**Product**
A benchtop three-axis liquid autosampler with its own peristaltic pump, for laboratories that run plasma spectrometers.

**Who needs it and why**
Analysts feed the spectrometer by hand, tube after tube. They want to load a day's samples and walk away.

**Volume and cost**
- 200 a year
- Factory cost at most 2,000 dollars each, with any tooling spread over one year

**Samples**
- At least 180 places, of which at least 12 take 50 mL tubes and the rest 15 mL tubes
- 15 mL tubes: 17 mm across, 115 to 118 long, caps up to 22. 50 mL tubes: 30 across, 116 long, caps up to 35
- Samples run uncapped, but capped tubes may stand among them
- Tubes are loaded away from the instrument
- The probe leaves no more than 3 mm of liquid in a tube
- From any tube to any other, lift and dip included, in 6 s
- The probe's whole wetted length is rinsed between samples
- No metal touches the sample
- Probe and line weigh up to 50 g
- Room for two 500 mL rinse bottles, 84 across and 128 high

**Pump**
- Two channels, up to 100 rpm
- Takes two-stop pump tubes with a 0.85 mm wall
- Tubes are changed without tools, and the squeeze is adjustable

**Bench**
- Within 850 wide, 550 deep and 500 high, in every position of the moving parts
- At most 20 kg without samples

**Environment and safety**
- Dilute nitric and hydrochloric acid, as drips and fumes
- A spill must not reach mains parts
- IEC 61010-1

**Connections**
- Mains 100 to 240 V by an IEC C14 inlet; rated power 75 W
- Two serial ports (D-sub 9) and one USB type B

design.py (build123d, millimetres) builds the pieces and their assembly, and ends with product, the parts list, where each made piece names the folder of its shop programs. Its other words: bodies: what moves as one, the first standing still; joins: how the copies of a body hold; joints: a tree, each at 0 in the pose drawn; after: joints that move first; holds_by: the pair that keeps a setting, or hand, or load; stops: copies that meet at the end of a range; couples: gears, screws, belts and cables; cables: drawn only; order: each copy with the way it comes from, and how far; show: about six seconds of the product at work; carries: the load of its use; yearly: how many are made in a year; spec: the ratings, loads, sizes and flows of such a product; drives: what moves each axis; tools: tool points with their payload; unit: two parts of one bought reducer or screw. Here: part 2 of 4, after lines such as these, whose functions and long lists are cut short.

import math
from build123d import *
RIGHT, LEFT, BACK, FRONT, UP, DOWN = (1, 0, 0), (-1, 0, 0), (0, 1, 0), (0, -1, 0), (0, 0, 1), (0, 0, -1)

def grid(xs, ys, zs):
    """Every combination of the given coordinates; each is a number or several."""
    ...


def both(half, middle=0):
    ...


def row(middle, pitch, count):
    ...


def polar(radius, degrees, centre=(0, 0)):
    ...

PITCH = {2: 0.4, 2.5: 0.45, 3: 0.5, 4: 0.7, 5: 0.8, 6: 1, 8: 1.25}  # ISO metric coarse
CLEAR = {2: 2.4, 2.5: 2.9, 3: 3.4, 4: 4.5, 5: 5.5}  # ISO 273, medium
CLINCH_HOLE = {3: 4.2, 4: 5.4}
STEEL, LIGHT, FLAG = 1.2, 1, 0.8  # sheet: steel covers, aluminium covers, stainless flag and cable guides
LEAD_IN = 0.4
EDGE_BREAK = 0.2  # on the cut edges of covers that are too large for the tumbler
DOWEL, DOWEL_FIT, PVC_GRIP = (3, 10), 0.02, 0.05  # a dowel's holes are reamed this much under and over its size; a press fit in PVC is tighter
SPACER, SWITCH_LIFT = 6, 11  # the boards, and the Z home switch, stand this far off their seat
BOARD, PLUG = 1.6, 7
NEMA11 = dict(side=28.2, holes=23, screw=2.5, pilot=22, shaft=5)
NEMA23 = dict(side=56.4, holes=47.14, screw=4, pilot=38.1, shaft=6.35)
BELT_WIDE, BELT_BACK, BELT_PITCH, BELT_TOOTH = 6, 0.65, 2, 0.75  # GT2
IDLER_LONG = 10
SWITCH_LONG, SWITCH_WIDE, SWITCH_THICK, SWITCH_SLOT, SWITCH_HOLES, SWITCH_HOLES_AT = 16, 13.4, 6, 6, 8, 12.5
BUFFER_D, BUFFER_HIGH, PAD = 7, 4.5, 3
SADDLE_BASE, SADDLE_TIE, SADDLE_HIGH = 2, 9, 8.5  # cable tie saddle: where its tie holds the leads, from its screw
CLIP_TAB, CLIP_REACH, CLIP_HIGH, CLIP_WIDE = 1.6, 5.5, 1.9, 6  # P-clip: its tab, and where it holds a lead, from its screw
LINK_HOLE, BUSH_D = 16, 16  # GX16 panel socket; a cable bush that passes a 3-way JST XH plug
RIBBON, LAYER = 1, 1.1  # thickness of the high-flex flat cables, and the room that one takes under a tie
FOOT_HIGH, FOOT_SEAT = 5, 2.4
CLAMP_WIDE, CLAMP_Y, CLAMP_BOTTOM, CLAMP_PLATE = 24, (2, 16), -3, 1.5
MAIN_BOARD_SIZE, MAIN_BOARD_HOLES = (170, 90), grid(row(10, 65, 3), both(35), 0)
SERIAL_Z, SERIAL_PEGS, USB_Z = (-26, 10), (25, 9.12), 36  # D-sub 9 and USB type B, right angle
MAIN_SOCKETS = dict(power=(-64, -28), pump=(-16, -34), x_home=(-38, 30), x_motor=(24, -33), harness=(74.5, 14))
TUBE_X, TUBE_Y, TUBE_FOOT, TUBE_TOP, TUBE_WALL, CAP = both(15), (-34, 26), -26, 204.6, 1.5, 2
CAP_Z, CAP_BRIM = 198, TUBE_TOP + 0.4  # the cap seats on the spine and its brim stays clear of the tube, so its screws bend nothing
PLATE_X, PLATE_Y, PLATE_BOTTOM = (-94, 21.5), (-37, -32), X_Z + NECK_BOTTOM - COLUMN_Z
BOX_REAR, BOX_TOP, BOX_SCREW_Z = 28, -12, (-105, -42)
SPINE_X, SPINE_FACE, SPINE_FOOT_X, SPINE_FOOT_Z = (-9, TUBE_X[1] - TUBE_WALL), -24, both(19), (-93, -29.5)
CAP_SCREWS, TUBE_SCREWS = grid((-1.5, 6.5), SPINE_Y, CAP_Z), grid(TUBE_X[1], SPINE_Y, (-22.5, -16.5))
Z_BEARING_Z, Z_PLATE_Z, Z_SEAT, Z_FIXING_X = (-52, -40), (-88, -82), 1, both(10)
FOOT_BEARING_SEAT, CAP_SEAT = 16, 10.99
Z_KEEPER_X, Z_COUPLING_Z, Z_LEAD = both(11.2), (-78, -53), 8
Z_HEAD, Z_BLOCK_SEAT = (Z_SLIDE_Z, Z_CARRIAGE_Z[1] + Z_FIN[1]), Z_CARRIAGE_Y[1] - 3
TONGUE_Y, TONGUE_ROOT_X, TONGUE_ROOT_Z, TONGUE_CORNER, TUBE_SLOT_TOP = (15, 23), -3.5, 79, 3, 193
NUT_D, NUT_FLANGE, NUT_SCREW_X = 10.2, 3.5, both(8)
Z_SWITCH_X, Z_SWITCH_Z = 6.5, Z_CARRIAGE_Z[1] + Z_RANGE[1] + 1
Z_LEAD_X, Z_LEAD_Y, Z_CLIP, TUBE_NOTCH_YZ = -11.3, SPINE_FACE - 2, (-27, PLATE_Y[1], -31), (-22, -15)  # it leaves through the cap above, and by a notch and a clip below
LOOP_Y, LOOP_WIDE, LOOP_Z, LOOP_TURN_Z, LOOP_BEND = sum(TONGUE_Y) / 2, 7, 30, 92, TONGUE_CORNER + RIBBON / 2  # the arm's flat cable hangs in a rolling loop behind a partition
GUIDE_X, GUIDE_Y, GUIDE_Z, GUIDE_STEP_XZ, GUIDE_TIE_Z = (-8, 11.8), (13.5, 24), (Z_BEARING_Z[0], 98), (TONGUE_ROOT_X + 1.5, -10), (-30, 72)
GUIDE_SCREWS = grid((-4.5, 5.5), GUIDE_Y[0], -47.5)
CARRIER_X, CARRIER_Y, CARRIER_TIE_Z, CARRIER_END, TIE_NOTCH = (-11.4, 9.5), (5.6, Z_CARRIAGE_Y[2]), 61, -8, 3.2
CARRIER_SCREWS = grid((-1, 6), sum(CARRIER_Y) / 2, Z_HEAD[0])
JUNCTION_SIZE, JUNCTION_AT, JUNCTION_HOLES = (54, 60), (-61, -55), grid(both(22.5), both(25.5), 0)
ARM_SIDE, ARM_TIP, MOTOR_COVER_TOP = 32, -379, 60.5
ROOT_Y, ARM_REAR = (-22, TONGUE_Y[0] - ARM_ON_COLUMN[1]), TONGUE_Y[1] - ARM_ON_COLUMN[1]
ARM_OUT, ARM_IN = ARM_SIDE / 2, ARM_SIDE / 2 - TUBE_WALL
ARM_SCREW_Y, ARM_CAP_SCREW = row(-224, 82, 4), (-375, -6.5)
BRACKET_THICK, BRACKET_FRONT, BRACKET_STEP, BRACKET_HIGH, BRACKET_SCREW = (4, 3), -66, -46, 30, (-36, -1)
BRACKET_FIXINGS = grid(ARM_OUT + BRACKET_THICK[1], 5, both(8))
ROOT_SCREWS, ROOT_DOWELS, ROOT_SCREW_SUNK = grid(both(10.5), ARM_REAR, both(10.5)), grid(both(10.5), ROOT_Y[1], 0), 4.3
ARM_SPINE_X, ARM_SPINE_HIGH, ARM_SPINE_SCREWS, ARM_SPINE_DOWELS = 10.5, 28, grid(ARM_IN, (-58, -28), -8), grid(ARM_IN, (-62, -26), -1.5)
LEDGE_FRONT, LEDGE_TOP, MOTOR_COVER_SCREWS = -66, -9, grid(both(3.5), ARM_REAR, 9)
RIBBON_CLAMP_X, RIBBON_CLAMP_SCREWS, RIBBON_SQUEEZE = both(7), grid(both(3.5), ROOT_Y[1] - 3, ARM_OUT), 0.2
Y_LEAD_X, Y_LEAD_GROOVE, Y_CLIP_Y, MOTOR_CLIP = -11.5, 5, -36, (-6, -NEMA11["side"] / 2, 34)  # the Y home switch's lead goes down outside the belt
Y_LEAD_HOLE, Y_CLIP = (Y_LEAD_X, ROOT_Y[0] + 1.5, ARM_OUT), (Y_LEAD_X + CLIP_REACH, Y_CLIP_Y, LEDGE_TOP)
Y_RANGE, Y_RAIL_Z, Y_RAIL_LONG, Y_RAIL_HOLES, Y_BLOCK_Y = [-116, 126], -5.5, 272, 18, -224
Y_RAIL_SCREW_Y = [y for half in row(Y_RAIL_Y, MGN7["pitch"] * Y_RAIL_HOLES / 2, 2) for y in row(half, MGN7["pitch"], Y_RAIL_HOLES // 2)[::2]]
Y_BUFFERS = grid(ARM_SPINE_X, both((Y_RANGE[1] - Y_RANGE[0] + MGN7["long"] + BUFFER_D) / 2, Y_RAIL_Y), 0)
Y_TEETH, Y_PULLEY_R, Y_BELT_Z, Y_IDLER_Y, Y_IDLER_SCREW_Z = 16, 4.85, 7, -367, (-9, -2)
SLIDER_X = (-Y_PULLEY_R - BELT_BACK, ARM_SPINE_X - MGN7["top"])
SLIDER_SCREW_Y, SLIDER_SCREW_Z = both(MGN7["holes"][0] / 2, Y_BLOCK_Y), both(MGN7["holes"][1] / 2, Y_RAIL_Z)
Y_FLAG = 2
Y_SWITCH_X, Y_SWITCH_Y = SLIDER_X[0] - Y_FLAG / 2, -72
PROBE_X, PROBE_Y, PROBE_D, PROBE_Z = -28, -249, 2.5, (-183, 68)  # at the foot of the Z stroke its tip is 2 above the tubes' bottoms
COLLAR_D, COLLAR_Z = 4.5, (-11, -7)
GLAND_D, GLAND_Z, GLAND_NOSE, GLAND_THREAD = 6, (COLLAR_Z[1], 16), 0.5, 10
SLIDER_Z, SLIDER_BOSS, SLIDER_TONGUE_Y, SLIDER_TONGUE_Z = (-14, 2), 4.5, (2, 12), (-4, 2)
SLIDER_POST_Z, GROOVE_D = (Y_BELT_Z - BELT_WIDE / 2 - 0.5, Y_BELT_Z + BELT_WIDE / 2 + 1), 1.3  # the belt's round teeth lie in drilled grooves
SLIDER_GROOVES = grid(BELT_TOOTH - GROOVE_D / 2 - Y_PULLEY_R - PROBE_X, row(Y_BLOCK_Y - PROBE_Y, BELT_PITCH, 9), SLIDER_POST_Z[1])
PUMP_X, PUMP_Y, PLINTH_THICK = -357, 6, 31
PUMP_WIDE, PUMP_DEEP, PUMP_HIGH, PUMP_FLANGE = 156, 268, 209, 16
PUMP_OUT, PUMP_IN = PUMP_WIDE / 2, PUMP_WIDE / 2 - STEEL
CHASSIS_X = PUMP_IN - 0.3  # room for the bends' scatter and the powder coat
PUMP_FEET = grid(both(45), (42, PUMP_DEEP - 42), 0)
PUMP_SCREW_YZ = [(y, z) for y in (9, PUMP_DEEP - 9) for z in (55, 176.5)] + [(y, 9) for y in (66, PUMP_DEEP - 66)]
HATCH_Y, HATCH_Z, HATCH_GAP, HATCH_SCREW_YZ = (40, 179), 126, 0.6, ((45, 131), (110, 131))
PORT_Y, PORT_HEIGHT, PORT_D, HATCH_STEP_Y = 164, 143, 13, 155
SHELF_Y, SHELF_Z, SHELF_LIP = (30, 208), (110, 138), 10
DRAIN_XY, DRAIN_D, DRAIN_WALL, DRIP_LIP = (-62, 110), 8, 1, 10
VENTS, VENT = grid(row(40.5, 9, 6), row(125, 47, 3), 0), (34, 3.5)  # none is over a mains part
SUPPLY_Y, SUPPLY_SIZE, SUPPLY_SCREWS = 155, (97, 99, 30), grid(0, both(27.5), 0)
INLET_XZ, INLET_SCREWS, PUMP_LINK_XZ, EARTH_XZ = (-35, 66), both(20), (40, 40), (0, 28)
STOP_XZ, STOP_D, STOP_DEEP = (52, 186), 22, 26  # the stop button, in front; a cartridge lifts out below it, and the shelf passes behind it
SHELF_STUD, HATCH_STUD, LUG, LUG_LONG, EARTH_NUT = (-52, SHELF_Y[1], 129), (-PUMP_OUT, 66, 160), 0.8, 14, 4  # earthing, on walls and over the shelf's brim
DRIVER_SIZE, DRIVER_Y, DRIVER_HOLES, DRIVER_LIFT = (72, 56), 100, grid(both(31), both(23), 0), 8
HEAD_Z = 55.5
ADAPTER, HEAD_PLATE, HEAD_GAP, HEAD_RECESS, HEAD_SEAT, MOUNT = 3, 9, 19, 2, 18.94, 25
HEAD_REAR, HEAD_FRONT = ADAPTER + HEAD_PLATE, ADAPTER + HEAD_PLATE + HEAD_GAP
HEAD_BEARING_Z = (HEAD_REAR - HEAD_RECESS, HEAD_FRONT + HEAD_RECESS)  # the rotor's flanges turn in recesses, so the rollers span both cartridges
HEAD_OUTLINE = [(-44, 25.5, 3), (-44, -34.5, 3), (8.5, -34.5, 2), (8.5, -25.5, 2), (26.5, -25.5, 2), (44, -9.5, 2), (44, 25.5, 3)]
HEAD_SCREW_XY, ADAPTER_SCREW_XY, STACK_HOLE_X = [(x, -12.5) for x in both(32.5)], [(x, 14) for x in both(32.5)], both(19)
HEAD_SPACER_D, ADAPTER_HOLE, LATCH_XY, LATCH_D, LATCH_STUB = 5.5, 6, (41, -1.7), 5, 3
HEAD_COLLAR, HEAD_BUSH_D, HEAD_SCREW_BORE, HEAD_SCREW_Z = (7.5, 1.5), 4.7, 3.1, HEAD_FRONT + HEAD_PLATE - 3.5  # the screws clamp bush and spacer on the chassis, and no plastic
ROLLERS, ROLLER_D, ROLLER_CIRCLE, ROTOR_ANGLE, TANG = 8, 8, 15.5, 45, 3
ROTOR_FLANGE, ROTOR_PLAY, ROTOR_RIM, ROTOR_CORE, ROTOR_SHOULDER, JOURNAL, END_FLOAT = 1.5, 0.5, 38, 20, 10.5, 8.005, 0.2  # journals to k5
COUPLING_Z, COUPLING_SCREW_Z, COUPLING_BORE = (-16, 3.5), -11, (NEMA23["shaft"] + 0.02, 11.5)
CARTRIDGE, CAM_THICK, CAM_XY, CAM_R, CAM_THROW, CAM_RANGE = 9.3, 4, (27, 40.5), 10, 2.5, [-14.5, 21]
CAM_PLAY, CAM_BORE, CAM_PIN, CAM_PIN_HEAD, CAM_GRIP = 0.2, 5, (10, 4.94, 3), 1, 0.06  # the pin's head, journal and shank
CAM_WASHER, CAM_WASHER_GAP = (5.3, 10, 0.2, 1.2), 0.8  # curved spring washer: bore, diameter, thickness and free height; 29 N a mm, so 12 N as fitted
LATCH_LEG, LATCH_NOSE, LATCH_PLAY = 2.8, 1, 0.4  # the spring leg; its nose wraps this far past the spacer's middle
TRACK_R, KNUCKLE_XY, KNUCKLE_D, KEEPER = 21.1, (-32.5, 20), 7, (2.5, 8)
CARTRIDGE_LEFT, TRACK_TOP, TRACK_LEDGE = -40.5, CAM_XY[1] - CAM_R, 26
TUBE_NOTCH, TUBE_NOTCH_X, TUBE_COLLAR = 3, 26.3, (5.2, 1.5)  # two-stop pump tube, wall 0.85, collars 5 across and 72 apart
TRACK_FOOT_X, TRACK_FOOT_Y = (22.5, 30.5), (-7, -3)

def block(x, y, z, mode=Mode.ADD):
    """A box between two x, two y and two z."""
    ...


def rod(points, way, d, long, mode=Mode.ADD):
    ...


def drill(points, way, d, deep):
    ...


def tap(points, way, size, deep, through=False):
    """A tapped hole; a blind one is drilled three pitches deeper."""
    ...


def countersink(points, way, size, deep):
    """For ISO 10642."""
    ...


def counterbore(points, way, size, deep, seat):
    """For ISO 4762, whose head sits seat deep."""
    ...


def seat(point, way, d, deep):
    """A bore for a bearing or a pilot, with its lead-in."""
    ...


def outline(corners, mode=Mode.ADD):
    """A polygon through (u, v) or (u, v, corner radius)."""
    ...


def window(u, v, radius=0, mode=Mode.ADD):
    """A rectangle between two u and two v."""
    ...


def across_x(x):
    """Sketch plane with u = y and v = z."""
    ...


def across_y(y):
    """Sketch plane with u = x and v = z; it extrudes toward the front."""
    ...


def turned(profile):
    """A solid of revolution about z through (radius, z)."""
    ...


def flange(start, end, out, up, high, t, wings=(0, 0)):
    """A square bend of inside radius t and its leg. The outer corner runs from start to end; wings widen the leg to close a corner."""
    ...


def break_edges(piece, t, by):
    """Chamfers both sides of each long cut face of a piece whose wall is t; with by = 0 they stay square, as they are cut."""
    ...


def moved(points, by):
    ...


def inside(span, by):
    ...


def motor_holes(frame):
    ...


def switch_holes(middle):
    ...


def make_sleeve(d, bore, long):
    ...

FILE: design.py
def make_cable_guide():
    """Parts the arm's flat cable from the lead screw. The cable is tied up its flange, turns, and hangs down from the upper tie"""
    t, (left, right), (front, back), (low, high), (waist, step), (near, far) = FLAG, GUIDE_X, GUIDE_Y, GUIDE_Z, GUIDE_STEP_XZ, both(LOOP_WIDE / 2, LOOP_Y)
    with BuildPart() as guide:
        with BuildSketch(across_y(front + t)):
            outline([(left, low), (right - 2 * t, low), (right - 2 * t, high), (waist, high, 2), (waist, step, 2), (left, step, 2)])
        extrude(amount=t)
        flange((right, front, low), (right, front, high), RIGHT, BACK, back - front, t)
        for z in GUIDE_TIE_Z:  # each tie passes through the bend and round a notch
            block((right - 2 * t - LAYER, right), (front, near), both(TIE_NOTCH / 2, z), Mode.SUBTRACT)
            block((right - t, right), (far, back), both(TIE_NOTCH / 2, z), Mode.SUBTRACT)
        drill(GUIDE_SCREWS, BACK, CLEAR[3], t)
    return guide.part


def make_cable_carrier():
    """Hangs under the carriage and reaches round the partition; the loop's moving leg is tied to it and rolls on it, which keeps it out of the tube's slot"""
    t, (left, right), (front, back), seat_z, (near, far) = FLAG, CARRIER_X, CARRIER_Y, Z_HEAD[0], TONGUE_Y
    with BuildPart() as carrier:
        block((left + 2 * t, right), CARRIER_Y, (seat_z - t, seat_z))
        flange((left, front, seat_z), (left, back, seat_z), LEFT, DOWN, seat_z - CARRIER_END, t, (0, far - back))
        block((left, left + t), (front, near), (CARRIER_END, CARRIER_TIE_Z + TIE_NOTCH), Mode.SUBTRACT)
        for edge in zip(TONGUE_Y, both(LOOP_WIDE / 2, LOOP_Y)):
            block((left, left + t), edge, both(TIE_NOTCH / 2, CARRIER_TIE_Z), Mode.SUBTRACT)
        drill(CARRIER_SCREWS, DOWN, CLEAR[3], t)
    return carrier.part


def make_column_tube(edge_break=EDGE_BREAK):
    """Stock tube 60 x 30 x 1.5."""
    with BuildPart() as tube:
        with BuildSketch(Plane.XY.offset(TUBE_FOOT)):
            window(TUBE_X, TUBE_Y, TUBE_WALL)
            window(inside(TUBE_X, TUBE_WALL), inside(TUBE_Y, TUBE_WALL), mode=Mode.SUBTRACT)
        extrude(amount=TUBE_TOP - TUBE_FOOT)
        with BuildSketch(across_x(TUBE_X[0])):  # a slot for the tongue and the arm's cable, and a notch for the home switch's lead
            window(inside(TONGUE_Y, -1), (TUBE_FOOT - 10, TUBE_SLOT_TOP), 4)
            window((TUBE_Y[0] + TUBE_WALL, TUBE_NOTCH_YZ[0]), (TUBE_FOOT - 10, TUBE_NOTCH_YZ[1]), 4)
        extrude(amount=TUBE_WALL, mode=Mode.SUBTRACT)
        drill(TUBE_SCREWS, LEFT, CLEAR[3], TUBE_WALL)
        break_edges(tube, TUBE_WALL, edge_break)
    return tube.part


def make_column_cap():
    """Its plug joins the tube's top to the spine, and carries the lead screw's floating bearing."""
    with BuildPart() as cap:
        with BuildSketch(Plane.XY.offset(CAP_BRIM)):
            window(TUBE_X, TUBE_Y, TUBE_WALL)
        extrude(amount=CAP)
        with BuildSketch(Plane.XY.offset(CAP_Z)):
            window(inside(TUBE_X, TUBE_WALL + 0.15), inside(TUBE_Y, TUBE_WALL + 0.15), 2)
        extrude(amount=CAP_BRIM - CAP_Z)
        with BuildSketch(Plane.XY.offset(CAP_Z)):  # a way for the home switch's lead
            SlotCenterPoint((Z_LEAD_X, Z_LEAD_Y), (Z_SWITCH_X, SPINE_FACE + SWITCH_LIFT + SWITCH_THICK / 2), 6.4)
        extrude(amount=CAP_BRIM - CAP_Z, mode=Mode.SUBTRACT)
        seat((0, 0, CAP_Z), UP, CAP_SEAT, 5)  # bearing 685, pressed in
        drill([(0, 0, CAP_Z)], UP, 9, 6.5)
        countersink([(x, y, CAP_BRIM + CAP) for x, y, _ in CAP_SCREWS], DOWN, 3, CAP_BRIM + CAP - CAP_Z)
    return cap.part


def make_carriage_cover():
    t, deep = LIGHT, BOX_REAR - PLATE_Y[0]
    (left, right), (bottom, top) = inside(PLATE_X, -t), (PLATE_BOTTOM - t, BOX_TOP)
    with BuildPart() as cover:
        block((left + 2 * t, right - 2 * t), (BOX_REAR - t, BOX_REAR), (bottom + 2 * t, top - 2 * t))
        for z, way in ((bottom, DOWN), (top, UP)):
            flange((left + 2 * t, BOX_REAR, z), (right - 2 * t, BOX_REAR, z), way, FRONT, deep, t, (2 * t, 2 * t))
        for x, way in ((left, LEFT), (right, RIGHT)):
            flange((x, BOX_REAR, bottom + 2 * t), (x, BOX_REAR, top - 2 * t), way, FRONT, deep, t, (t - 0.2, t - 0.2))
        block(inside(TUBE_X, -0.4), (PLATE_Y[0], BOX_REAR), (top - 2.5 * t, top), Mode.SUBTRACT)  # round the tube, and on through the bend
        block((left, right), (PLATE_Y[0], TUBE_Y[0]), (top - t, top), Mode.SUBTRACT)
        drill(grid(left, sum(PLATE_Y) / 2, BOX_SCREW_Z), RIGHT, CLEAR[2.5], right - left)
    return cover.part


# ---- Arm and Y axis

def make_arm_bracket():
    """Laps the joint between shell and root block."""
    (thick, thin), rear = BRACKET_THICK, ROOT_Y[1] - 0.5
    with BuildPart() as bracket:
        with BuildSketch(across_x(ARM_OUT)):
            window((BRACKET_FRONT, rear), both(BRACKET_HIGH / 2), 1)
        extrude(amount=thick)
        block((ARM_OUT + thin, ARM_OUT + thick), (BRACKET_STEP, rear), both(BRACKET_HIGH / 2), Mode.SUBTRACT)
        countersink(BRACKET_FIXINGS, LEFT, 3, thin)
        drill([(ARM_OUT, *BRACKET_SCREW)], RIGHT, CLEAR[3], thin)
    return bracket.part


def make_root_block():
    """Its rear face seats on the Z carriage's tongue, which sets the arm level. It carries the Y motor; its ledge reaches into the shell, with the spine and the home switch"""
    floor, wall = -ARM_IN + 0.3, SLIDER_X[1]
    with BuildPart() as root:
        block(both(ARM_OUT), ROOT_Y, both(ARM_OUT))
        with BuildSketch(across_y(ROOT_Y[0])):
            outline([(floor, floor), (ARM_SPINE_X, floor), (ARM_SPINE_X, 2.5), (wall, 2.5), (wall, LEDGE_TOP), (floor, LEDGE_TOP)])
        extrude(amount=ROOT_Y[0] - LEDGE_FRONT)
        drill([(0, 0, ARM_OUT)], DOWN, 15, ARM_OUT - LEDGE_TOP)  # room for the pulley and the belt
        block(both(7.5), (ROOT_Y[0], 0), (2.5, ARM_OUT), Mode.SUBTRACT)
        block((-7.5, wall), (ROOT_Y[0], 0), (LEDGE_TOP, ARM_OUT), Mode.SUBTRACT)
        drill([(0, 0, ARM_OUT)], DOWN, NEMA11["pilot"] + 0.1, 2.2)
        counterbore(grid(motor_holes(NEMA11), motor_holes(NEMA11), -ARM_OUT), UP, 2.5, ARM_SIDE, 24.5)
        drill([Y_LEAD_HOLE], DOWN, Y_LEAD_GROOVE, ARM_OUT - LEDGE_TOP)  # open to the front, for the switch's lead
        tap([(x, ROOT_Y[1], z) for x, _, z in ROOT_SCREWS], FRONT, 4, 9.5)
        drill(ROOT_DOWELS, FRONT, DOWEL[0] + DOWEL_FIT, 7)
        drill([(ARM_SPINE_X, y, z) for _, y, z in ARM_SPINE_DOWELS], LEFT, DOWEL[0] - DOWEL_FIT, ARM_SPINE_X - wall)
        tap([(ARM_OUT, y, z) for _, y, z in BRACKET_FIXINGS], LEFT, 3, 6)
        tap([(ARM_SPINE_X, y, z) for _, y, z in ARM_SPINE_SCREWS] + [(ARM_SPINE_X, *BRACKET_SCREW)], LEFT, 3, ARM_SPINE_X - wall, through=True)
        tap(grid(switch_holes(Y_SWITCH_X), Y_SWITCH_Y + SWITCH_HOLES_AT, LEDGE_TOP) + [Y_CLIP], DOWN, 3, LEDGE_TOP - floor, through=True)
        tap(RIBBON_CLAMP_SCREWS, DOWN, 3, 5.5)
    return root.part


def make_cable_clamp():
    """Seats on the root block, and squeezes the flat cable on the tongue's top"""
    with BuildPart() as clamp:
        with BuildSketch(Plane.XY.offset(ARM_OUT)):
            window(RIBBON_CLAMP_X, (ROOT_Y[1] - 6.5, ARM_REAR - 0.3), 1)
        extrude(amount=CLAMP_PLATE)
        drill(RIBBON_CLAMP_SCREWS, UP, CLEAR[3], CLAMP_PLATE)
    return clamp.part


def make_arm_spine():
    """Carries the Y rail and the idler"""
    thick = ARM_IN - ARM_SPINE_X
    with BuildPart() as spine:
        with BuildSketch(across_x(ARM_SPINE_X)):
            window((ARM_TIP + 4.5, ROOT_Y[0]), both(ARM_SPINE_HIGH / 2))
            with Locations(*grid(Y_IDLER_Y, Y_IDLER_SCREW_Z, 0)):  # these slots tension the belt
                SlotOverall(5.4, CLEAR[3], mode=Mode.SUBTRACT)
        extrude(amount=thick)
        with BuildSketch(across_x(ARM_IN)):
            window(both(4.5, Y_IDLER_Y), inside(Y_IDLER_SCREW_Z, -3.3), 3.2)
        extrude(amount=-2, mode=Mode.SUBTRACT)
        tap(grid(ARM_IN, Y_RAIL_SCREW_Y, Y_RAIL_Z), LEFT, 2, thick, through=True)
        tap(grid(ARM_SPINE_X, ARM_SCREW_Y, 0) + Y_BUFFERS, RIGHT, 3, thick, through=True)
        countersink(ARM_SPINE_SCREWS, LEFT, 3, thick)
        drill(ARM_SPINE_DOWELS, LEFT, DOWEL[0] + DOWEL_FIT, thick)
        drill([(ARM_IN, *BRACKET_SCREW)], LEFT, CLEAR[3], thick)
    return spine.part


def make_idler_block():
    """Origin: on the idler's axis"""
    top = Y_BELT_Z - IDLER_LONG / 2
    with BuildPart() as holder:
        block((-4, ARM_SPINE_X), both(3.5), (-13, top))
        tap([(0, 0, top)], DOWN, 3, top + 13, through=True)
        tap(grid(ARM_SPINE_X, 0, Y_IDLER_SCREW_Z), LEFT, 3, 5)
    return holder.part


def make_slider():
    """Its tongue reaches out of the shell to the probe's boss; its grooves take the teeth of both ends of the Y belt. Origin: on the probe"""
    (face, back), middle, (bottom, top), (near, far), r = SLIDER_X, Y_BLOCK_Y - PROBE_Y, SLIDER_Z, SLIDER_TONGUE_Y, SLIDER_BOSS
    face, back, post, low = face - PROBE_X, back - PROBE_X, -Y_PULLEY_R - PROBE_X, SLIDER_POST_Z[0]
    with BuildPart() as slider:
        with BuildSketch(Plane.XY.offset(bottom)):
            outline([(-r, -r, 3), (r, -r, 3), (r, near, 2.6), (face, near), (back, near + 4), (back, middle + 11), (face, middle + 11), (face, far, 2.6), (-r, far, 3)])
        extrude(amount=top - bottom)
        block((r, face), (-r, middle), (bottom, SLIDER_TONGUE_Z[0]), Mode.SUBTRACT)
        block((face, back), both(11, middle), (top, low))
        block((post, back), both(11, middle), SLIDER_POST_Z)
        drill(SLIDER_GROOVES, DOWN, GROOVE_D, SLIDER_POST_Z[1] - low)
        drill(grid(face, [y - PROBE_Y for y in SLIDER_SCREW_Y], SLIDER_SCREW_Z), RIGHT, CLEAR[2], back - face)
        tap([(0, 0, top)], DOWN, GLAND_D, top - COLLAR_Z[0] - 3 * PITCH[GLAND_D])  # the probe's collar sits on this hole's flat floor
        drill([(0, 0, top)], DOWN, PROBE_D + 0.1, top - bottom)
    return slider.part


def make_y_flag():
    """Clamps the Y belt on the slider; its tail trips the home switch"""
    (front, back), top, low = both(10, Y_BLOCK_Y), SLIDER_POST_Z[1], SLIDER_SCREW_Z[0] - 2.5
    tip = Y_SWITCH_Y + SWITCH_SLOT - 1 - Y_RANGE[1]
    with BuildPart() as flag:
        with BuildSketch(across_x(SLIDER_X[0])):
            outline([(front, low, 1), (back, low, 1), (back, LEDGE_TOP + 1, 1), (tip, LEDGE_TOP + 1, 1), (tip, LEDGE_TOP + 6, 1), (back, LEDGE_TOP + 6, 1), (back, top, 1), (front, top, 1)])
        extrude(amount=-Y_FLAG)
        drill(grid(SLIDER_X[0], SLIDER_SCREW_Y, SLIDER_SCREW_Z), LEFT, CLEAR[2], Y_FLAG)
    return flag.part


def make_probe_gland():
    """Guides the probe, and clamps its collar on the seat in the slider, which fixes its depth."""
    (nose, top), r, bore = GLAND_Z, GLAND_D / 2, PROBE_D / 2 + 0.05
    with BuildPart() as gland:
        turned([(bore, nose), (r - 0.6, nose), (r - 0.6, nose + GLAND_NOSE), (r, nose + GLAND_NOSE + 0.6), (r, top - 0.4), (r - 0.4, top), (bore, top)])
    return gland.part


def make_arm_shell():
    """Stock tube 32 x 32 x 1.5."""
    with BuildPart() as shell:
        with BuildSketch(across_y(ROOT_Y[0])):
            RectangleRounded(ARM_SIDE, ARM_SIDE, TUBE_WALL)
            Rectangle(2 * ARM_IN, 2 * ARM_IN, mode=Mode.SUBTRACT)
        extrude(amount=ROOT_Y[0] - ARM_TIP)
        with BuildSketch(across_x(-ARM_OUT)):  # slot for the slider's tongue, open toward the root so that the shell slides on
            window((PROBE_Y + Y_RANGE[0] - 3.5, ROOT_Y[0] + 10), inside(SLIDER_TONGUE_Z, -1), 3.2)
        extrude(amount=TUBE_WALL, mode=Mode.SUBTRACT)
        drill(grid(ARM_OUT, ARM_SCREW_Y, 0) + [(ARM_OUT, *BRACKET_SCREW)], LEFT, CLEAR[3], TUBE_WALL)
        countersink([(-ARM_OUT, *ARM_CAP_SCREW)], RIGHT, 2, TUBE_WALL)
    return shell.part


def make_arm_cap():
    plug = ARM_IN - 0.1
    with BuildPart() as cap:
        with BuildSketch(across_y(ARM_TIP)):
            RectangleRounded(ARM_SIDE, ARM_SIDE, TUBE_WALL)
        extrude(amount=CAP)
        with BuildSketch(across_y(ARM_TIP)):
            RectangleRounded(2 * plug, 2 * plug, 2)
        extrude(amount=-4)
        with BuildSketch(across_y(ARM_TIP)):  # a flush screw holds this lug
            window((-plug, -5), (-plug, 1), 2)
        extrude(amount=-8)
        tap([(-plug, *ARM_CAP_SCREW)], RIGHT, 2, 5.5)
    return cap.part


def make_motor_cover():
    """Open toward the column, where the cable leaves."""
    t, left, top, (front, back) = LIGHT, -ARM_OUT, MOTOR_COVER_TOP, (ROOT_Y[0], ARM_REAR + LIGHT)
    with BuildPart() as cover:
        block((left, left + t), (front + 2 * t, back - 2 * t), (ARM_OUT, top - 2 * t))
        flange((left, front + 2 * t, top), (left, back - 2 * t, top), UP, RIGHT, ARM_SIDE, t, (t - 0.2, t - 0.2))
        flange((left, front, ARM_OUT), (left, front, top - 2 * t), FRONT, RIGHT, ARM_SIDE, t, (0, 2 * t))
        flange((left, back, ARM_OUT), (left, back, top - 2 * t), BACK, RIGHT, ARM_SIDE, t, (12, 2 * t))
        drill(MOTOR_COVER_SCREWS, BACK, CLEAR[3], t)
    return cover.part


# ---- Pump box

def make_plinth():
    with BuildPart() as plinth:
        with BuildSketch():
            window(both(PUMP_OUT + 1), (-1, PUMP_DEEP + 1), 3)
        extrude(amount=-PLINTH_THICK)
        with BuildSketch():  # hollow under the chassis, with a boss over each foot
            window(both(PUMP_OUT - 7), (7, PUMP_DEEP - 7), 12)
            with Locations(*PUMP_FEET):
                Circle(10, mode=Mode.SUBTRACT)
        extrude(amount=5 - PLINTH_THICK, mode=Mode.SUBTRACT)
        drill(PUMP_FEET, DOWN, CLEAR[4], PLINTH_THICK)
        drill([(*DRAIN_XY, 0)], DOWN, DRAIN_D + 6, PLINTH_THICK)
    return plinth.part


def on_front(points):
    return [(x, 0, HEAD_Z + y) for x, y in points]


def make_pump_chassis(edge_break=EDGE_BREAK):
    t, flat, top = STEEL, CHASSIS_X - 2 * STEEL, PUMP_HIGH - STEEL - 0.2
    with BuildPart() as chassis:
        block(both(flat), (2 * t, PUMP_DEEP - 2 * t), (0, t))
        for y, out, inward in ((0, FRONT, BACK), (PUMP_DEEP, BACK, FRONT)):
            flange((-flat, y, 0), (flat, y, 0), out, UP, top, t)
            for x, way in zip(both(CHASSIS_X), (LEFT, RIGHT)):
                flange((x, y, 4), (x, y, top - t), way, inward, PUMP_FLANGE, t)
        for x, way in zip(both(CHASSIS_X), (LEFT, RIGHT)):
            flange((x, PUMP_FLANGE + 2, 0), (x, PUMP_DEEP - PUMP_FLANGE - 2, 0), way, UP, PUMP_FLANGE, t)
        drill([(-CHASSIS_X, y, z) for y, z in PUMP_SCREW_YZ], RIGHT, CLINCH_HOLE[3], 2 * CHASSIS_X)
        drill(PUMP_FEET, UP, CLINCH_HOLE[4], t)
        drill(moved(SUPPLY_SCREWS, (0, SUPPLY_Y, 0)), UP, CLEAR[3], t)
        drill([(*DRAIN_XY, 0)], UP, DRAIN_D + 3, t)
        drill(on_front([(0, 0)]), BACK, 20, t)
        drill(on_front(HEAD_SCREW_XY + ADAPTER_SCREW_XY), BACK, CLEAR[3], t)
        drill([(STOP_XZ[0], 0, STOP_XZ[1])], BACK, STOP_D + 0.3, t)
        with BuildSketch(across_y(PUMP_DEEP)):  # mains inlet, link socket and earth stud
            with Locations(INLET_XZ):
                RectangleRounded(27.5, 47.5, 1)  # IEC 60320 C14 with fuse and switch
                with Locations(*grid(INLET_SCREWS, 0, 0)):
                    Circle(CLINCH_HOLE[3] / 2)
            with Locations(PUMP_LINK_XZ):
                Circle(LINK_HOLE / 2 + 0.1)
            with Locations(EARTH_XZ):
                Circle(2)
        extrude(amount=t, mode=Mode.SUBTRACT)
        break_edges(chassis, t, edge_break)
        with BuildSketch(across_y(PUMP_DEEP)):  # vents
            with Locations(*VENTS):
                SlotOverall(*VENT, rotation=90)
        extrude(amount=t, mode=Mode.SUBTRACT)
        if edge_break:
            chamfer(chassis.edges(Select.LAST).filter_by(Plane.XZ), edge_break)
    return chassis.part


def saddle(front, back, bottom):
    """Top and both sides of the pump box."""
    block(both(PUMP_OUT - 2 * STEEL), (front, back), (PUMP_HIGH - STEEL, PUMP_HIGH))
    for x, way in zip(both(PUMP_OUT), (LEFT, RIGHT)):
        flange((x, front, PUMP_HIGH), (x, back, PUMP_HIGH), way, DOWN, PUMP_HIGH - bottom, STEEL)


def hatch_outline(gap):
    """The seam steps up through the round port."""
    (front, back), top = inside(HATCH_Y, gap), PUMP_HIGH + 1
    outline([(front, top), (front, HATCH_Z + gap), (HATCH_STEP_Y - gap, HATCH_Z + gap), (HATCH_STEP_Y - gap, PORT_HEIGHT + gap), (back, PORT_HEIGHT + gap), (back, top)])


def make_pump_cover(edge_break=EDGE_BREAK):
    with BuildPart() as cover:
        saddle(0, PUMP_DEEP, 0)
        with BuildSketch(across_x(0)):
            hatch_outline(0)
        extrude(amount=PUMP_OUT, both=True, mode=Mode.SUBTRACT)
        block((-PUMP_OUT, 0), (0, PUMP_DEEP), (0, HATCH_Z + HATCH_GAP), Mode.SUBTRACT)  # the left side is a panel of its own
        block((-PUMP_OUT, 0), HATCH_Y, (0, PUMP_HIGH), Mode.SUBTRACT)
        drill([(-PUMP_OUT, PORT_Y, PORT_HEIGHT)], RIGHT, PORT_D, PUMP_WIDE)
        drill([(-PUMP_OUT, y, z) for y, z in PUMP_SCREW_YZ], RIGHT, CLEAR[3], PUMP_WIDE)
        flange(*grid(both(PUMP_OUT - 2 * STEEL), PUMP_DEEP + 2 * STEEL, PUMP_HIGH), BACK, DOWN, DRIP_LIP, STEEL)  # sheds a spill clear of the rear seam and wall
        break_edges(cover, STEEL, edge_break)
    return cover.part


def make_pump_side(edge_break=EDGE_BREAK):
    """Closes the left side below the hatch"""
    step = HATCH_Y[1] - HATCH_GAP
    with BuildPart() as side:
        with BuildSketch(across_x(-PUMP_OUT)):
            outline([(0, 0), (PUMP_DEEP, 0), (PUMP_DEEP, HATCH_Z), (step, HATCH_Z), (step, PORT_HEIGHT), (HATCH_STEP_Y, PORT_HEIGHT), (HATCH_STEP_Y, HATCH_Z), (0, HATCH_Z)])
        extrude(amount=STEEL)
        drill([(-PUMP_OUT, PORT_Y, PORT_HEIGHT)], RIGHT, PORT_D, STEEL)
        drill([(-PUMP_OUT, y, z) for y, z in PUMP_SCREW_YZ if z < HATCH_Z], RIGHT, CLEAR[3], STEEL)
        break_edges(side, STEEL, edge_break)
    return side.part


def make_pump_hatch():
    with BuildPart() as hatch:
        saddle(*HATCH_Y, HATCH_Z)
        with BuildSketch(across_x(0)):
            hatch_outline(HATCH_GAP)
        extrude(amount=PUMP_OUT, both=True, mode=Mode.INTERSECT)
        drill([(-PUMP_OUT, PORT_Y, PORT_HEIGHT)], RIGHT, PORT_D, PUMP_WIDE)
        drill([(-PUMP_OUT, y, z) for y, z in HATCH_SCREW_YZ], RIGHT, CLEAR[3], PUMP_WIDE)
        drill([HATCH_STUD], RIGHT, 4, STEEL)
    return hatch.part

def make_pump_shelf():
    """Spot-welded into the cover, it carries the driver board. It is a pan under all the hatch's seams, and roofs the supply; a spill leaves by the drain pipe"""
    t, (low, high), flat_x, flat_y = STEEL, SHELF_Z, both(PUMP_IN - 2 * STEEL), inside(SHELF_Y, 2 * STEEL)
    with BuildPart() as shelf:
        block(flat_x, flat_y, (low, low + t))
        for y, way, lip in zip(SHELF_Y, (FRONT, BACK), (SHELF_LIP, high - low)):
            flange((flat_x[0], y, low), (flat_x[1], y, low), way, UP, lip, t)
        for x, way in zip(both(PUMP_IN), (LEFT, RIGHT)):
            flange((x, flat_y[0], low), (x, flat_y[1], low), way, UP, high - low, t)
        drill([(-PUMP_IN, PORT_Y, PORT_HEIGHT)], RIGHT, PORT_D, 2 * PUMP_IN)
        drill([(-PUMP_IN, y, z) for y, z in HATCH_SCREW_YZ], RIGHT, CLINCH_HOLE[3], 2 * PUMP_IN)
        drill(moved(DRIVER_HOLES, (0, DRIVER_Y, low)), UP, CLINCH_HOLE[3], t)
        drill([SHELF_STUD], FRONT, 4, t)
        drill([(*DRAIN_XY, low)], UP, DRAIN_D + 0.1, t)
    return shelf.part


def make_drain_pipe():
    """Stock tube 8 x 1, welded flush into the shelf's floor; it leads a spill past the mains parts and out under the plinth"""
    with BuildPart() as pipe:
        with BuildSketch(Plane.XY.offset(-PLINTH_THICK)):
            Circle(DRAIN_D / 2)
            Circle(DRAIN_D / 2 - DRAIN_WALL, mode=Mode.SUBTRACT)
        extrude(amount=PLINTH_THICK + SHELF_Z[0] + STEEL)
    return pipe.part


# ---- Pump head

def at_z(points, z):
    return [(*p[:2], z) for p in points]


def make_pump_mount():
    """Behind the front panel; it centres the motor and takes the head's screws"""
    with BuildPart() as mount:
        with BuildSketch(Plane.XY.offset(-STEEL)):
            RectangleRounded(78, 58, 4)
        extrude(amount=-MOUNT)
        seat((0, 0, -STEEL - MOUNT), UP, NEMA23["pilot"] + 0.1, MOUNT)
        tap(grid(motor_holes(NEMA23), motor_holes(NEMA23), -STEEL - MOUNT), UP, 4, 10)
        tap(at_z(HEAD_SCREW_XY + ADAPTER_SCREW_XY, -STEEL), DOWN, 3, 11)
    return mount.part


def make_head_adapter():
    with BuildPart() as adapter:
        with BuildSketch():
            outline(HEAD_OUTLINE)
            offset(amount=2.5)
            Circle(9, mode=Mode.SUBTRACT)
        extrude(amount=ADAPTER)
        drill(at_z(HEAD_SCREW_XY, 0), UP, ADAPTER_HOLE, ADAPTER)
        countersink(at_z(ADAPTER_SCREW_XY, ADAPTER), DOWN, 3, ADAPTER)
    return adapter.part


def head_plate(inner, way, barrel):
    """A side plate of the head, from its inner face outward; barrel is the size of the two steel sleeves that are pressed into it."""
    with BuildSketch(Plane.XY.offset(inner)) as shape:
        outline(HEAD_OUTLINE)
    extrude(shape.sketch, HEAD_PLATE, dir=way)
    drill([(0, 0, inner)], way, ROTOR_RIM + 1, HEAD_RECESS)
    seat((0, 0, inner + way[2] * HEAD_RECESS), way, HEAD_SEAT, 6)  # bearing 698, pressed in
    drill([(0, 0, inner)], way, 17, HEAD_PLATE)
    drill(at_z(HEAD_SCREW_XY, inner), way, HEAD_COLLAR[0] + 0.2, HEAD_COLLAR[1])
    drill(at_z(HEAD_SCREW_XY, inner), way, barrel - PVC_GRIP, HEAD_PLATE)
    drill(at_z([LATCH_XY], inner), way, LATCH_STUB + 0.1, HEAD_PLATE)


def make_head_rear_plate():
    with BuildPart() as plate:
        head_plate(HEAD_REAR, DOWN, HEAD_SPACER_D)
    return plate.part


def make_head_front_plate():
    face = HEAD_FRONT + HEAD_PLATE
    with BuildPart() as plate:
        head_plate(HEAD_FRONT, UP, HEAD_BUSH_D)
        with BuildSketch(Plane.XY.offset(face)):  # field for the label
            outline([(-41, 22.5, 2), (-41, -31.5, 2), (5.5, -31.5, 2), (5.5, -22.5, 2), (18, -22.5, 2), (35, -6, 2), (35, 4, 2), (41, 4, 2), (41, 22.5, 2)])
            Circle(11.5, mode=Mode.SUBTRACT)
            with Locations(*grid(STACK_HOLE_X, 0, 0)):
                Circle(3.5, mode=Mode.SUBTRACT)
            with Locations(HEAD_SCREW_XY[0]):
                Circle(4.5, mode=Mode.SUBTRACT)
        extrude(amount=-0.6, mode=Mode.SUBTRACT)
        with BuildSketch(Plane.XY.offset(face)):
            window((LATCH_XY[0] - 3.5, 50), both(3.25, LATCH_XY[1]), 1.7)
        extrude(amount=-2, mode=Mode.SUBTRACT)
        drill(at_z(HEAD_SCREW_XY, face), DOWN, 6, face - HEAD_SCREW_Z)
        drill(grid(STACK_HOLE_X, 0, face), DOWN, 3.5, 5)  # for the pins of a second head
    return plate.part


def make_head_spacer():
    """Runs through rear plate and adapter to the chassis; its close bore centres the head on the screw."""
    r, bore, collar, under = HEAD_SPACER_D / 2, HEAD_SCREW_BORE / 2, HEAD_COLLAR[0] / 2, HEAD_REAR - HEAD_COLLAR[1]
    with BuildPart() as spacer:
        turned([(bore, 0), (r - 0.3, 0), (r, 0.3), (r, under), (collar, under), (collar, HEAD_REAR), (r, HEAD_REAR), (r, HEAD_FRONT - 0.3), (r - 0.3, HEAD_FRONT), (bore, HEAD_FRONT)])
    return spacer.part


def make_head_bush():
    """Runs through the front plate, from the spacer's end to the screw's head"""
    r, bore, collar, over = HEAD_BUSH_D / 2, HEAD_SCREW_BORE / 2, HEAD_COLLAR[0] / 2, HEAD_FRONT + HEAD_COLLAR[1]
    with BuildPart() as bush:
        turned([(bore, HEAD_FRONT), (collar, HEAD_FRONT), (collar, over), (r, over), (r, HEAD_SCREW_Z - 0.15), (r - 0.15, HEAD_SCREW_Z), (bore, HEAD_SCREW_Z)])
    return bush.part


def make_latch_rod():
    r, stub, end = LATCH_D / 2, LATCH_STUB / 2, HEAD_PLATE - 0.5
    with BuildPart() as latch:
        turned([(0, -end), (stub - 0.3, -end), (stub, 0.3 - end), (stub, 0), (r, 0), (r, HEAD_GAP), (stub, HEAD_GAP), (stub, HEAD_GAP + end - 0.3), (stub - 0.3, HEAD_GAP + end), (0, HEAD_GAP + end)])
    return latch.part


ROLLER_XY = [polar(ROLLER_CIRCLE, 360 / ROLLERS * (k + 0.5)) for k in range(ROLLERS)]
ROLLER_Z = inside(HEAD_BEARING_Z, ROTOR_PLAY + ROTOR_FLANGE)


def make_pump_rotor():
    """A spool for the rollers, with a tang behind and a slot in front for a second head."""
    (rear, front), (a, b), (c, d), tail, nose = HEAD_BEARING_Z, inside(HEAD_BEARING_Z, ROTOR_PLAY), ROLLER_Z, -1, HEAD_FRONT + HEAD_PLATE - 1
    r, shoulder, core, rim = (size / 2 for size in (JOURNAL, ROTOR_SHOULDER, ROTOR_CORE, ROTOR_RIM))
    with BuildPart() as rotor:
        turned([(0, tail), (r - 0.5, tail), (r, tail + 0.5), (r, rear), (shoulder, rear), (shoulder, a), (rim, a), (rim, c), (core, c), (core, d), (rim, d), (rim, b),
                (shoulder, b), (shoulder, front - END_FLOAT), (r, front - END_FLOAT), (r, nose - 0.5), (r - 0.5, nose), (0, nose)])
        drill(at_z(ROLLER_XY, a), UP, 2.98, b - a)
        for side in (-1, 1):
            block(both(r), (side * TANG / 2, side * r), (tail, COUPLING_Z[1] + 0.5), Mode.SUBTRACT)
        block(both(r), both(TANG / 2 + 0.05), (nose - 3, nose), Mode.SUBTRACT)
    return rotor.part


def make_roller():
    return make_sleeve(ROLLER_D, 3.1, ROLLER_Z[1] - ROLLER_Z[0] - 0.4)


def make_pump_coupling():
    """Set-screwed on the motor's shaft; its slot drives the rotor's tang"""
    low, high = COUPLING_Z
    with BuildPart() as coupling:
        turned([(0, low), (7.5, low), (8, low + 0.5), (8, high - 0.5), (7.5, high), (0, high)])
        drill([(0, 0, low)], UP, *COUPLING_BORE)
        block(both(8), both(TANG / 2 + 0.1), (-1.5, high), Mode.SUBTRACT)  # the play takes what the head's close screw holes leave off centre
        tap([(8, 0, COUPLING_SCREW_Z)], LEFT, 4, 6, through=True)
    return coupling.part


def make_cartridge():
    """Hooks under the left spacer. Pressed down, its tail runs in between the rod and the right spacer, and its undercut nose snaps under that spacer.
    Pulled 4 outward the nose comes free, and the rod keeps the leg from being bent too far; the cartridge then swings up and lifts out."""
    (hook_x, y), (catch_x, _), r, left = *HEAD_SCREW_XY, HEAD_SPACER_D / 2, CARTRIDGE_LEFT
    nose, leg, cradle = catch_x - LATCH_NOSE, catch_x + LATCH_LEG, catch_x + 5
    tail = [(35.5, -21.5, 6), (36.5, -30, 1), (42.5, -24, 3), (cradle, -18, 5)]  # its point is drawn in, to lead inside the rod
    with BuildPart() as cartridge:
        with BuildSketch():
            outline([(left, 54.5, 12), (left, y - 7, 5), (hook_x + 1.5, y - 7, 1.5), (hook_x + 1.5, y), (hook_x - r, y), (hook_x - r, 6, 4),
                     (-30.5, 12, 3), (-30.5, 42, 1.6), (-16, 34.5, 6), (19, 34.5, 4), (27, 30.9, 8.5), (34.5, 34.5, 1.6), (34.5, TRACK_LEDGE, 1.6), (31, TRACK_LEDGE, 0.6), (31, 24, 0.6), (catch_x, 22, 2),
                     (catch_x, y), (nose, y), (nose, y - 3.5, 0.8), *tail, (cradle, y + 2, 4), (leg, y + 5, 2), (leg, 21, 3), (43, 28, 2), (43, 54.5, 10)])
            with Locations((hook_x, y)):
                Circle(r, mode=Mode.SUBTRACT)
            with Locations((catch_x, y + LATCH_PLAY / 2)):
                SlotCenterToCenter(LATCH_PLAY, HEAD_SPACER_D, rotation=90, mode=Mode.SUBTRACT)
            with Locations(KNUCKLE_XY):
                Circle(KNUCKLE_D / 2 + 0.05, mode=Mode.SUBTRACT)
        extrude(amount=CARTRIDGE)
        with BuildSketch():  # the cam lies in a recess at the back, whose edges stop its tab
            with Locations((CAM_XY[0] + CAM_THROW, CAM_XY[1])):
                Circle(CAM_R + 1.2)
            outline([(CAM_XY[0], 29), (50, 29), (50, 46), (CAM_XY[0], 46)])
        extrude(amount=CAM_THICK + CAM_PLAY, mode=Mode.SUBTRACT)
        block(both(0.6, 11), (32, 56), (CARTRIDGE - 0.3, CARTRIDGE), Mode.SUBTRACT)  # the seam beside the cam's housing
        drill(at_z([CAM_XY], 0), UP, CAM_PIN[2] - CAM_GRIP, CARTRIDGE)
        drill([(left, KNUCKLE_XY[1], CARTRIDGE / 2)], RIGHT, KEEPER[0] - 0.05, KEEPER[1])  # for the track's keeper pin
        drill(at_z([(14.5, 50.5), (37, 50), (38.5, -25.5)], CARTRIDGE), DOWN, 1.5, 3)
    return cartridge.part


def make_track():
    """Hinged by its knuckle in the cartridge, where a pin in a loose hole keeps it; it presses the pump tube on the rollers.
    The tube is laid into each foot from the side, and its stretch draws its collar into a pocket in the sole"""
    (x, y), (toe, heel), (sole, instep), shin, jaw = KNUCKLE_XY, TRACK_FOOT_X, TRACK_FOOT_Y, TUBE_NOTCH_X + TUBE_NOTCH / 2, 9
    foot = [(heel, sole), (toe, sole), (toe, instep, 1), (shin, instep, 1.6), (shin, jaw, 1.6)]
    with BuildPart() as track:
        with BuildSketch() as shape:
            outline([(-29.5, TRACK_TOP, 3), (-29.5, y + 6.3), (-26.5, y + 6.3, 1.8), (-26.5, y + 2.3, 1.8), (x, y + 2.3), (x, y - 2.3), (-26.5, y - 2.3, 1.8), (-26.5, 13, 2), (-heel, 9.5, 2),
                     *((-u, *rest) for u, *rest in foot), *foot[::-1], (heel, 18), (29.5, TRACK_LEDGE + 1, 1.6), (32.5, TRACK_LEDGE + 1, 0.8), (32.5, TRACK_TOP, 1)])
            with Locations(KNUCKLE_XY):
                Circle(KNUCKLE_D / 2)
            fillet(shape.vertices().sort_by_distance((x + KNUCKLE_D / 3, y, 0))[:2], 1.6)
            Circle(TRACK_R, mode=Mode.SUBTRACT)
            fillet(shape.vertices().sort_by_distance((0, 0, 0))[:2], 4)  # the rollers run in and out gently
        extrude(amount=CARTRIDGE)
        with BuildSketch(Plane.XY.offset(CARTRIDGE)) as arch:  # an arched relief in the front face
            with Locations((0, -35)):
                Circle(64.5)
            window(both(23), (16, TRACK_TOP), mode=Mode.INTERSECT)
            Circle(TRACK_R + 2, mode=Mode.SUBTRACT)
            fillet(arch.vertices(), 1.6)
        extrude(amount=-1, mode=Mode.SUBTRACT)
        with BuildSketch(across_y(instep + 2)):
            with Locations(*grid(both(TUBE_NOTCH_X), CARTRIDGE, 0)):
                SlotCenterToCenter(CARTRIDGE, TUBE_NOTCH, rotation=90)
        extrude(amount=instep + 2 - sole, mode=Mode.SUBTRACT)
        drill(grid(both(TUBE_NOTCH_X), sole, CARTRIDGE / 2), BACK, *TUBE_COLLAR)
        drill([(x - KNUCKLE_D / 2, y, CARTRIDGE / 2)], RIGHT, KEEPER[0] + 0.4, KNUCKLE_D / 2 + 1)
    return track.part


def make_cam():
    """Sets the gap over the rollers between 1.3 and 2.1. It runs free on its pin; a spring washer presses it on the cartridge, which keeps the setting."""
    with BuildPart() as cam:
        with BuildSketch() as shape:
            with Locations((CAM_THROW, 0)):
                Circle(CAM_R)
            outline([(0, -5), (19, -7.5, 2), (20.5, -1.5, 2), (0, 4)])
            fillet(shape.vertices().sort_by_distance((CAM_R + CAM_THROW, -3, 0))[:2], 2)
        extrude(amount=CAM_THICK)
        drill([(0, 0, 0)], UP, CAM_BORE, CAM_THICK)
        drill([(0, 0, 0)], UP, CAM_PIN[0] + 0.5, CAM_PIN_HEAD + CAM_WASHER_GAP)
    return cam.part


def make_cam_pin():
    """Its head loads the spring washer; its knurled shank is pressed into the cartridge, up to the shoulder."""
    (head, journal, shank), long = (d / 2 for d in CAM_PIN), CARTRIDGE - CAM_PLAY
    with BuildPart() as pin:
        turned([(0, 0), (head, 0), (head, CAM_PIN_HEAD), (journal, CAM_PIN_HEAD), (journal, CAM_THICK - 0.3), (journal - 0.3, CAM_THICK), (shank, CAM_THICK), (shank, long - 0.3), (shank - 0.3, long), (0, long)])
    return pin.part


# ---- Circuit boards, bare

def make_board(size, holes, pegs=()):
    with BuildPart() as board:
        with BuildSketch():
            Rectangle(*size)
        extrude(amount=BOARD)
        drill([*holes, *pegs], UP, 3.2, BOARD)
    return board.part


def make_main_board():
    x, y = MAIN_SOCKETS["harness"]
    serial = [p for port in SERIAL_Z for p in grid(SERIAL_PEGS[1] - MAIN_BOARD_SIZE[0] / 2, both(SERIAL_PEGS[0] / 2, port), 0)]
    return make_board(MAIN_BOARD_SIZE, MAIN_BOARD_HOLES, serial + grid(x + 5.8, both(5.35, y), 0))


def make_junction_board():
    return make_board(JUNCTION_SIZE, JUNCTION_HOLES)


def make_driver_board():
    return make_board(DRIVER_SIZE, DRIVER_HOLES)


# ---- Bought parts, to their catalogue sizes

def make_screw(code):
    kind, size = code.split(" M")
    d, long = map(float, size.split("x"))
    r, tip = d / 2, [(0, -long), (0.38 * d, -long), (d / 2, 0.12 * d - long)]
    if kind == "ISO4762":
        head = {2: 3.8, 2.5: 4.5, 3: 5.5, 4: 7, 5: 8.5}[d] / 2
        profile, key = [(r, 0), (head, 0), (head, 0.9 * d), (head - 0.08 * d, d), (0, d)], 0.8 * d
    elif kind == "ISO7380":
        profile, key = [(r, 0), (0.95 * d, 0), (0.95 * d, 0.08 * d), (0.86 * d, 0.22 * d), (0.42 * d, 0.55 * d), (0, 0.55 * d)], 0.62 * d
    elif kind == "ISO10642":
        profile, key = [(r, -0.62 * d), (1.12 * d, 0), (0, 0)], 0.62 * d
    else:
        profile, key = [(r, 0), (0, 0)], 0.5 * d
    with BuildPart() as screw:
        turned(tip + profile)
        with BuildSketch(Plane.XY.offset(profile[-1][1])):
            RegularPolygon(key / 2, 6, major_radius=False)
        extrude(amount=-0.4 * d, mode=Mode.SUBTRACT)
    return screw.part


def make_ring(bore, d, long):
    with BuildPart() as ring:
        turned([(bore / 2, 0), (d / 2, 0), (d / 2, long), (bore / 2, long)])
    return ring.part


def make_spring_washer(bore, d, t, high):
    """Curved, at its free height; its crown is at z = 0 and its rim above."""
    sag = high - t
    radius = (d ** 2 / 4 + sag ** 2) / (2 * sag)
    with BuildPart() as washer:
        turned([(bore / 2, -1), (d / 2, -1), (d / 2, high + 1), (bore / 2, high + 1)])
        with BuildSketch(Plane.XZ), Locations((0, radius + t)):
            Circle(radius + t)
            Circle(radius, mode=Mode.SUBTRACT)
        extrude(amount=d, both=True, mode=Mode.INTERSECT)
    return washer.part


def make_pin(d, long):
    with BuildPart() as pin:
        turned([(0, 0), (0.4 * d, 0), (d / 2, 0.3), (d / 2, long - 0.3), (0.4 * d, long), (0, long)])
    return pin.part


def make_nut(bore, flats, high):
    with BuildPart() as nut:
        with BuildSketch():
            RegularPolygon(flats / 2, 6, major_radius=False)
            Circle(bore / 2, mode=Mode.SUBTRACT)
        extrude(amount=high)
    return nut.part


def make_clinch_nut(size):
    body, high, shank = {3: 6.3, 4: 7.9}[size] / 2, size / 2, CLINCH_HOLE[size] / 2
    with BuildPart() as nut:
        turned([(size / 2, -0.9), (shank, -0.9), (shank, 0), (body, 0), (body, high), (size / 2, high)])
    return nut.part


def make_post(high, stud):
    """Hexagon spacer M3, male and female."""
    with BuildPart() as post:
        with BuildSketch():
            RegularPolygon(2.5, 6, major_radius=False, rotation=30)
        extrude(amount=high)
        rod([(0, 0, 0)], DOWN, 3, stud)
        drill([(0, 0, high)], DOWN, 3, 4.5)
    return post.part


def make_foot():
    """Rubber, with a steel washer moulded in."""
    with BuildPart() as foot:
        turned([(2.15, 0), (10, 0), (9, -FOOT_HIGH, 1), (4.5, -FOOT_HIGH), (4.5, -FOOT_SEAT), (2.15, -FOOT_SEAT)])
    return foot.part


def make_pad():
    with BuildPart() as pad:
        turned([(0, 0), (5, 0), (4.2, -PAD), (0, -PAD)])
    return pad.part


def make_cable_bush():
    r = BUSH_D / 2
    with BuildPart() as bush:
        turned([(r - 1.5, -5), (r - 0.3, -5), (r, -4.5), (r, 0), (r + 1, 0), (r + 1, 1), (r - 1.5, 1, 0.6)])
    return bush.part


def make_tie_saddle():
    """Drawn with its cable tie as one loop"""
    with BuildPart() as saddle:
        block((-3.5, SADDLE_TIE), both(3.5), (0, SADDLE_BASE))
        with BuildSketch(across_x(SADDLE_TIE)):
            window(both(5), (0, SADDLE_HIGH + 2), 1.5)
            window(both(4), both(1, SADDLE_HIGH), 0.5, Mode.SUBTRACT)
        extrude(amount=1.25, both=True)
        drill([(0, 0, 0)], UP, CLEAR[3], SADDLE_BASE)
    return saddle.part


def make_cable_tie(layers):
    """Round so many layers of the flat cable, and a sheet. Origin: on the sheet, with the cable toward -x; its head is left off"""
    x, y = (-layers * LAYER - 0.1, FLAG), both(LOOP_WIDE / 2)
    with BuildPart() as tie:
        with BuildSketch():
            window(inside(x, -0.9), inside(y, -0.9), 0.9)
            window(x, y, mode=Mode.SUBTRACT)
        extrude(amount=1.25, both=True)
    return tie.part


def make_lead_clip():
    """P-clip, drawn shut; the lead runs along y."""
    with BuildPart() as clip:
        with BuildSketch(across_y(0)):
            window((-3.5, CLIP_REACH), (0, CLIP_TAB))
            with Locations((CLIP_REACH, CLIP_HIGH)):
                Circle(CLIP_HIGH)
                Circle(CLIP_HIGH - CLIP_TAB / 2, mode=Mode.SUBTRACT)
        extrude(amount=CLIP_WIDE / 2, both=True)
        drill([(0, 0, 0)], UP, CLEAR[3], CLIP_TAB)
    return clip.part


def make_motor_clip():
    """Self-adhesive; the lead runs along y, under its hook."""
    with BuildPart() as clip:
        with BuildSketch(across_y(0)):
            window(both(4), (0, 0.8))
            window(both(2), (0, 4), 0.8)
            window(both(1.1), both(1.1, CLIP_HIGH), 0.5, Mode.SUBTRACT)
            window((0, 2), (0.8, 1.4), mode=Mode.SUBTRACT)
        extrude(amount=5, both=True)
    return clip.part


def make_motor(frame, long):
    """A stepper's case, with its socket on the +y side. Origin: its face."""
    side, rotor = frame["side"], 0.55 * frame["side"]
    with BuildPart() as motor:
        with BuildSketch() as square:
            Rectangle(side, side)
            chamfer(square.vertices(), 0.06 * side)
        extrude(amount=-long)
        with BuildSketch(Plane.XY.offset(-5 if frame is NEMA23 else -0.2 * long)):  # the stack is waisted between the end bells
            with Locations(*grid(both(side / 2), both(side / 2), 0)):
                RectangleRounded(19, 19, 4) if frame is NEMA23 else Rectangle(0.2 * side, 0.2 * side, rotation=45)
        extrude(amount=-long if frame is NEMA23 else -0.55 * long, mode=Mode.SUBTRACT)
        rod([(0, 0, 0)], UP, frame["pilot"], 1.6 if frame is NEMA23 else 2)
        block(both(7), (side / 2, side / 2 + 6.5), (1 - long, 9 - long))
        drill([(0, 0, -6)], DOWN, rotor + 0.4, long - 12)
        drill([(0, 0, 2)], DOWN, frame["shaft"] + 0.1, long)
        drill(grid(motor_holes(frame), motor_holes(frame), 0), DOWN, 5 if frame is NEMA23 else frame["screw"], 5)
    return motor.part


def make_motor_rotor(frame, long, shaft):
    r, drum = frame["shaft"] / 2, 0.275 * frame["side"]
    with BuildPart() as rotor:
        turned([(0, 2.1 - long), (r, 2.1 - long), (r, 6.1 - long), (drum, 6.1 - long), (drum, -6.1), (r, -6.1), (r, shaft - 0.4), (r - 0.4, shaft), (0, shaft)])
        block((r - 0.5, r), both(r), (4, shaft), Mode.SUBTRACT)
    return rotor.part


def make_rail(size, long, holes):
    """Along x, standing on z = 0."""
    half, high = size["wide"] / 2, size["high"]
    with BuildPart() as rail:
        block(both(long / 2), both(half), (0, high))
        for side in (-1, 1):
            block(both(long / 2), (side * half, side * (half - 0.6)), (0.58 * high, 0.8 * high), Mode.SUBTRACT)
        points = grid(row(0, size["pitch"], holes), 0, high)
        drill(points, DOWN, size["screw"] + 0.45, high)
        drill(points, DOWN, 2 * size["screw"] + 0.1, size["sink"])
    return rail.part


def make_rail_block(size):
    half, high, long = size["wide"] / 2 + 0.03, size["high"], both(size["long"] / 2)
    with BuildPart() as slide:
        block(long, both(size["across"] / 2), (size["gap"], size["top"] - 0.3))
        block(inside(long, 4.7), both(size["across"] / 2), (size["gap"], size["top"]))
        block(long, both(half), (0, high + 0.03), Mode.SUBTRACT)
        for side in (-1, 1):  # the ball tracks
            block(long, (side * half, side * (half - 0.6)), (0.58 * high + 0.03, 0.8 * high - 0.03))
        drill(grid(both(size["holes"][0] / 2), both(size["holes"][1] / 2), size["top"]), DOWN, size["screw"], size["deep"])
    return slide.part


def make_pulley(teeth, r, hub):
    """GT2, bore 5. Origin: middle of the belt; hub is its hub's side, -1 or 1."""
    rim = r + 1.7
    with BuildPart() as pulley:
        with BuildSketch():
            Circle(r)
            with PolarLocations(r - 0.2, teeth):
                Circle(BELT_TOOTH - 0.2, mode=Mode.SUBTRACT)
        extrude(amount=3.5, both=True)
        rod([(0, 0, 3.5 * hub)], (0, 0, hub), 2 * rim, 7)
        rod([(0, 0, -3.5 * hub)], (0, 0, -hub), 2 * rim, 1)
        drill([(0, 0, 11)], DOWN, 5, 22)
        drill([(0, 0, 7 * hub)], RIGHT, 3, rim)
    return pulley.part


def make_idler(r):
    rim = r + 1.7
    with BuildPart() as idler:
        turned([(2.52, -4.1), (rim, -4.1), (rim, -3.5), (r, -3.5), (r, 3.5), (rim, 3.5), (rim, 4.1), (2.52, 4.1)])
    return idler.part


def make_idler_core():
    """The inner rings of the idler's two bearings, with their spacers."""
    end = IDLER_LONG / 2
    with BuildPart() as core:
        turned([(1.55, -end), (3.2, -end), (3.2, -4.3), (2.5, -4.3), (2.5, 4.3), (3.2, 4.3), (3.2, end), (1.55, end)])
    return core.part


def make_belt(r, centres):
    """Along x."""
    with BuildPart() as belt:
        with BuildSketch():
            SlotCenterToCenter(centres, 2 * (r + BELT_BACK))
            SlotCenterToCenter(centres, 2 * r, mode=Mode.SUBTRACT)
        extrude(amount=BELT_WIDE / 2, both=True)
    return belt.part


def make_lead_screw():
    """Tr8 x 8, with both ends turned to 5."""
    low, seat_z, top = sum(Z_COUPLING_Z) / 2 + 0.5, Z_BEARING_Z[1], CAP_Z + 5
    with BuildPart() as screw:
        turned([(0, low), (2.1, low), (2.49, low + 0.4), (2.49, seat_z), (4, seat_z), (4, CAP_Z - 1), (2.49, CAP_Z - 1), (2.49, top - 0.4), (2.1, top), (0, top)])
        block((2, 2.5), both(2.5), (low, Z_COUPLING_Z[1] - 2), Mode.SUBTRACT)
    return screw.part


def make_lead_nut():
    with BuildPart() as nut:
        with BuildSketch():
            Circle(11)
            Rectangle(22, NUT_D, mode=Mode.INTERSECT)
        extrude(amount=NUT_FLANGE)
        rod([(0, 0, 0)], DOWN, NUT_D, 11.5)
        chamfer(nut.edges().sort_by(Axis.Z)[0], LEAD_IN)
        drill([(0, 0, NUT_FLANGE)], DOWN, 8.06, 15)
        drill(grid(NUT_SCREW_X, 0, 0), UP, CLEAR[3], NUT_FLANGE)
    return nut.part


Z_SET_SCREW_Z = inside(Z_COUPLING_Z, 5)


def make_z_coupling():
    low, high = Z_COUPLING_Z
    with BuildPart() as coupling:
        turned([(2.5, low), (9.5, low), (9.5, high), (2.5, high), (2.5, high - 8), (3, high - 8), (3, low + 8), (2.5, low + 8)])
        for k, z in enumerate(row((low + high) / 2, 2.4, 4)):  # the flexure's cuts
            block((-2, 10) if k % 2 else (-10, 2), both(10), both(0.3, z), Mode.SUBTRACT)
        drill(grid(0, 0, Z_SET_SCREW_Z), RIGHT, 4, 10)
    return coupling.part
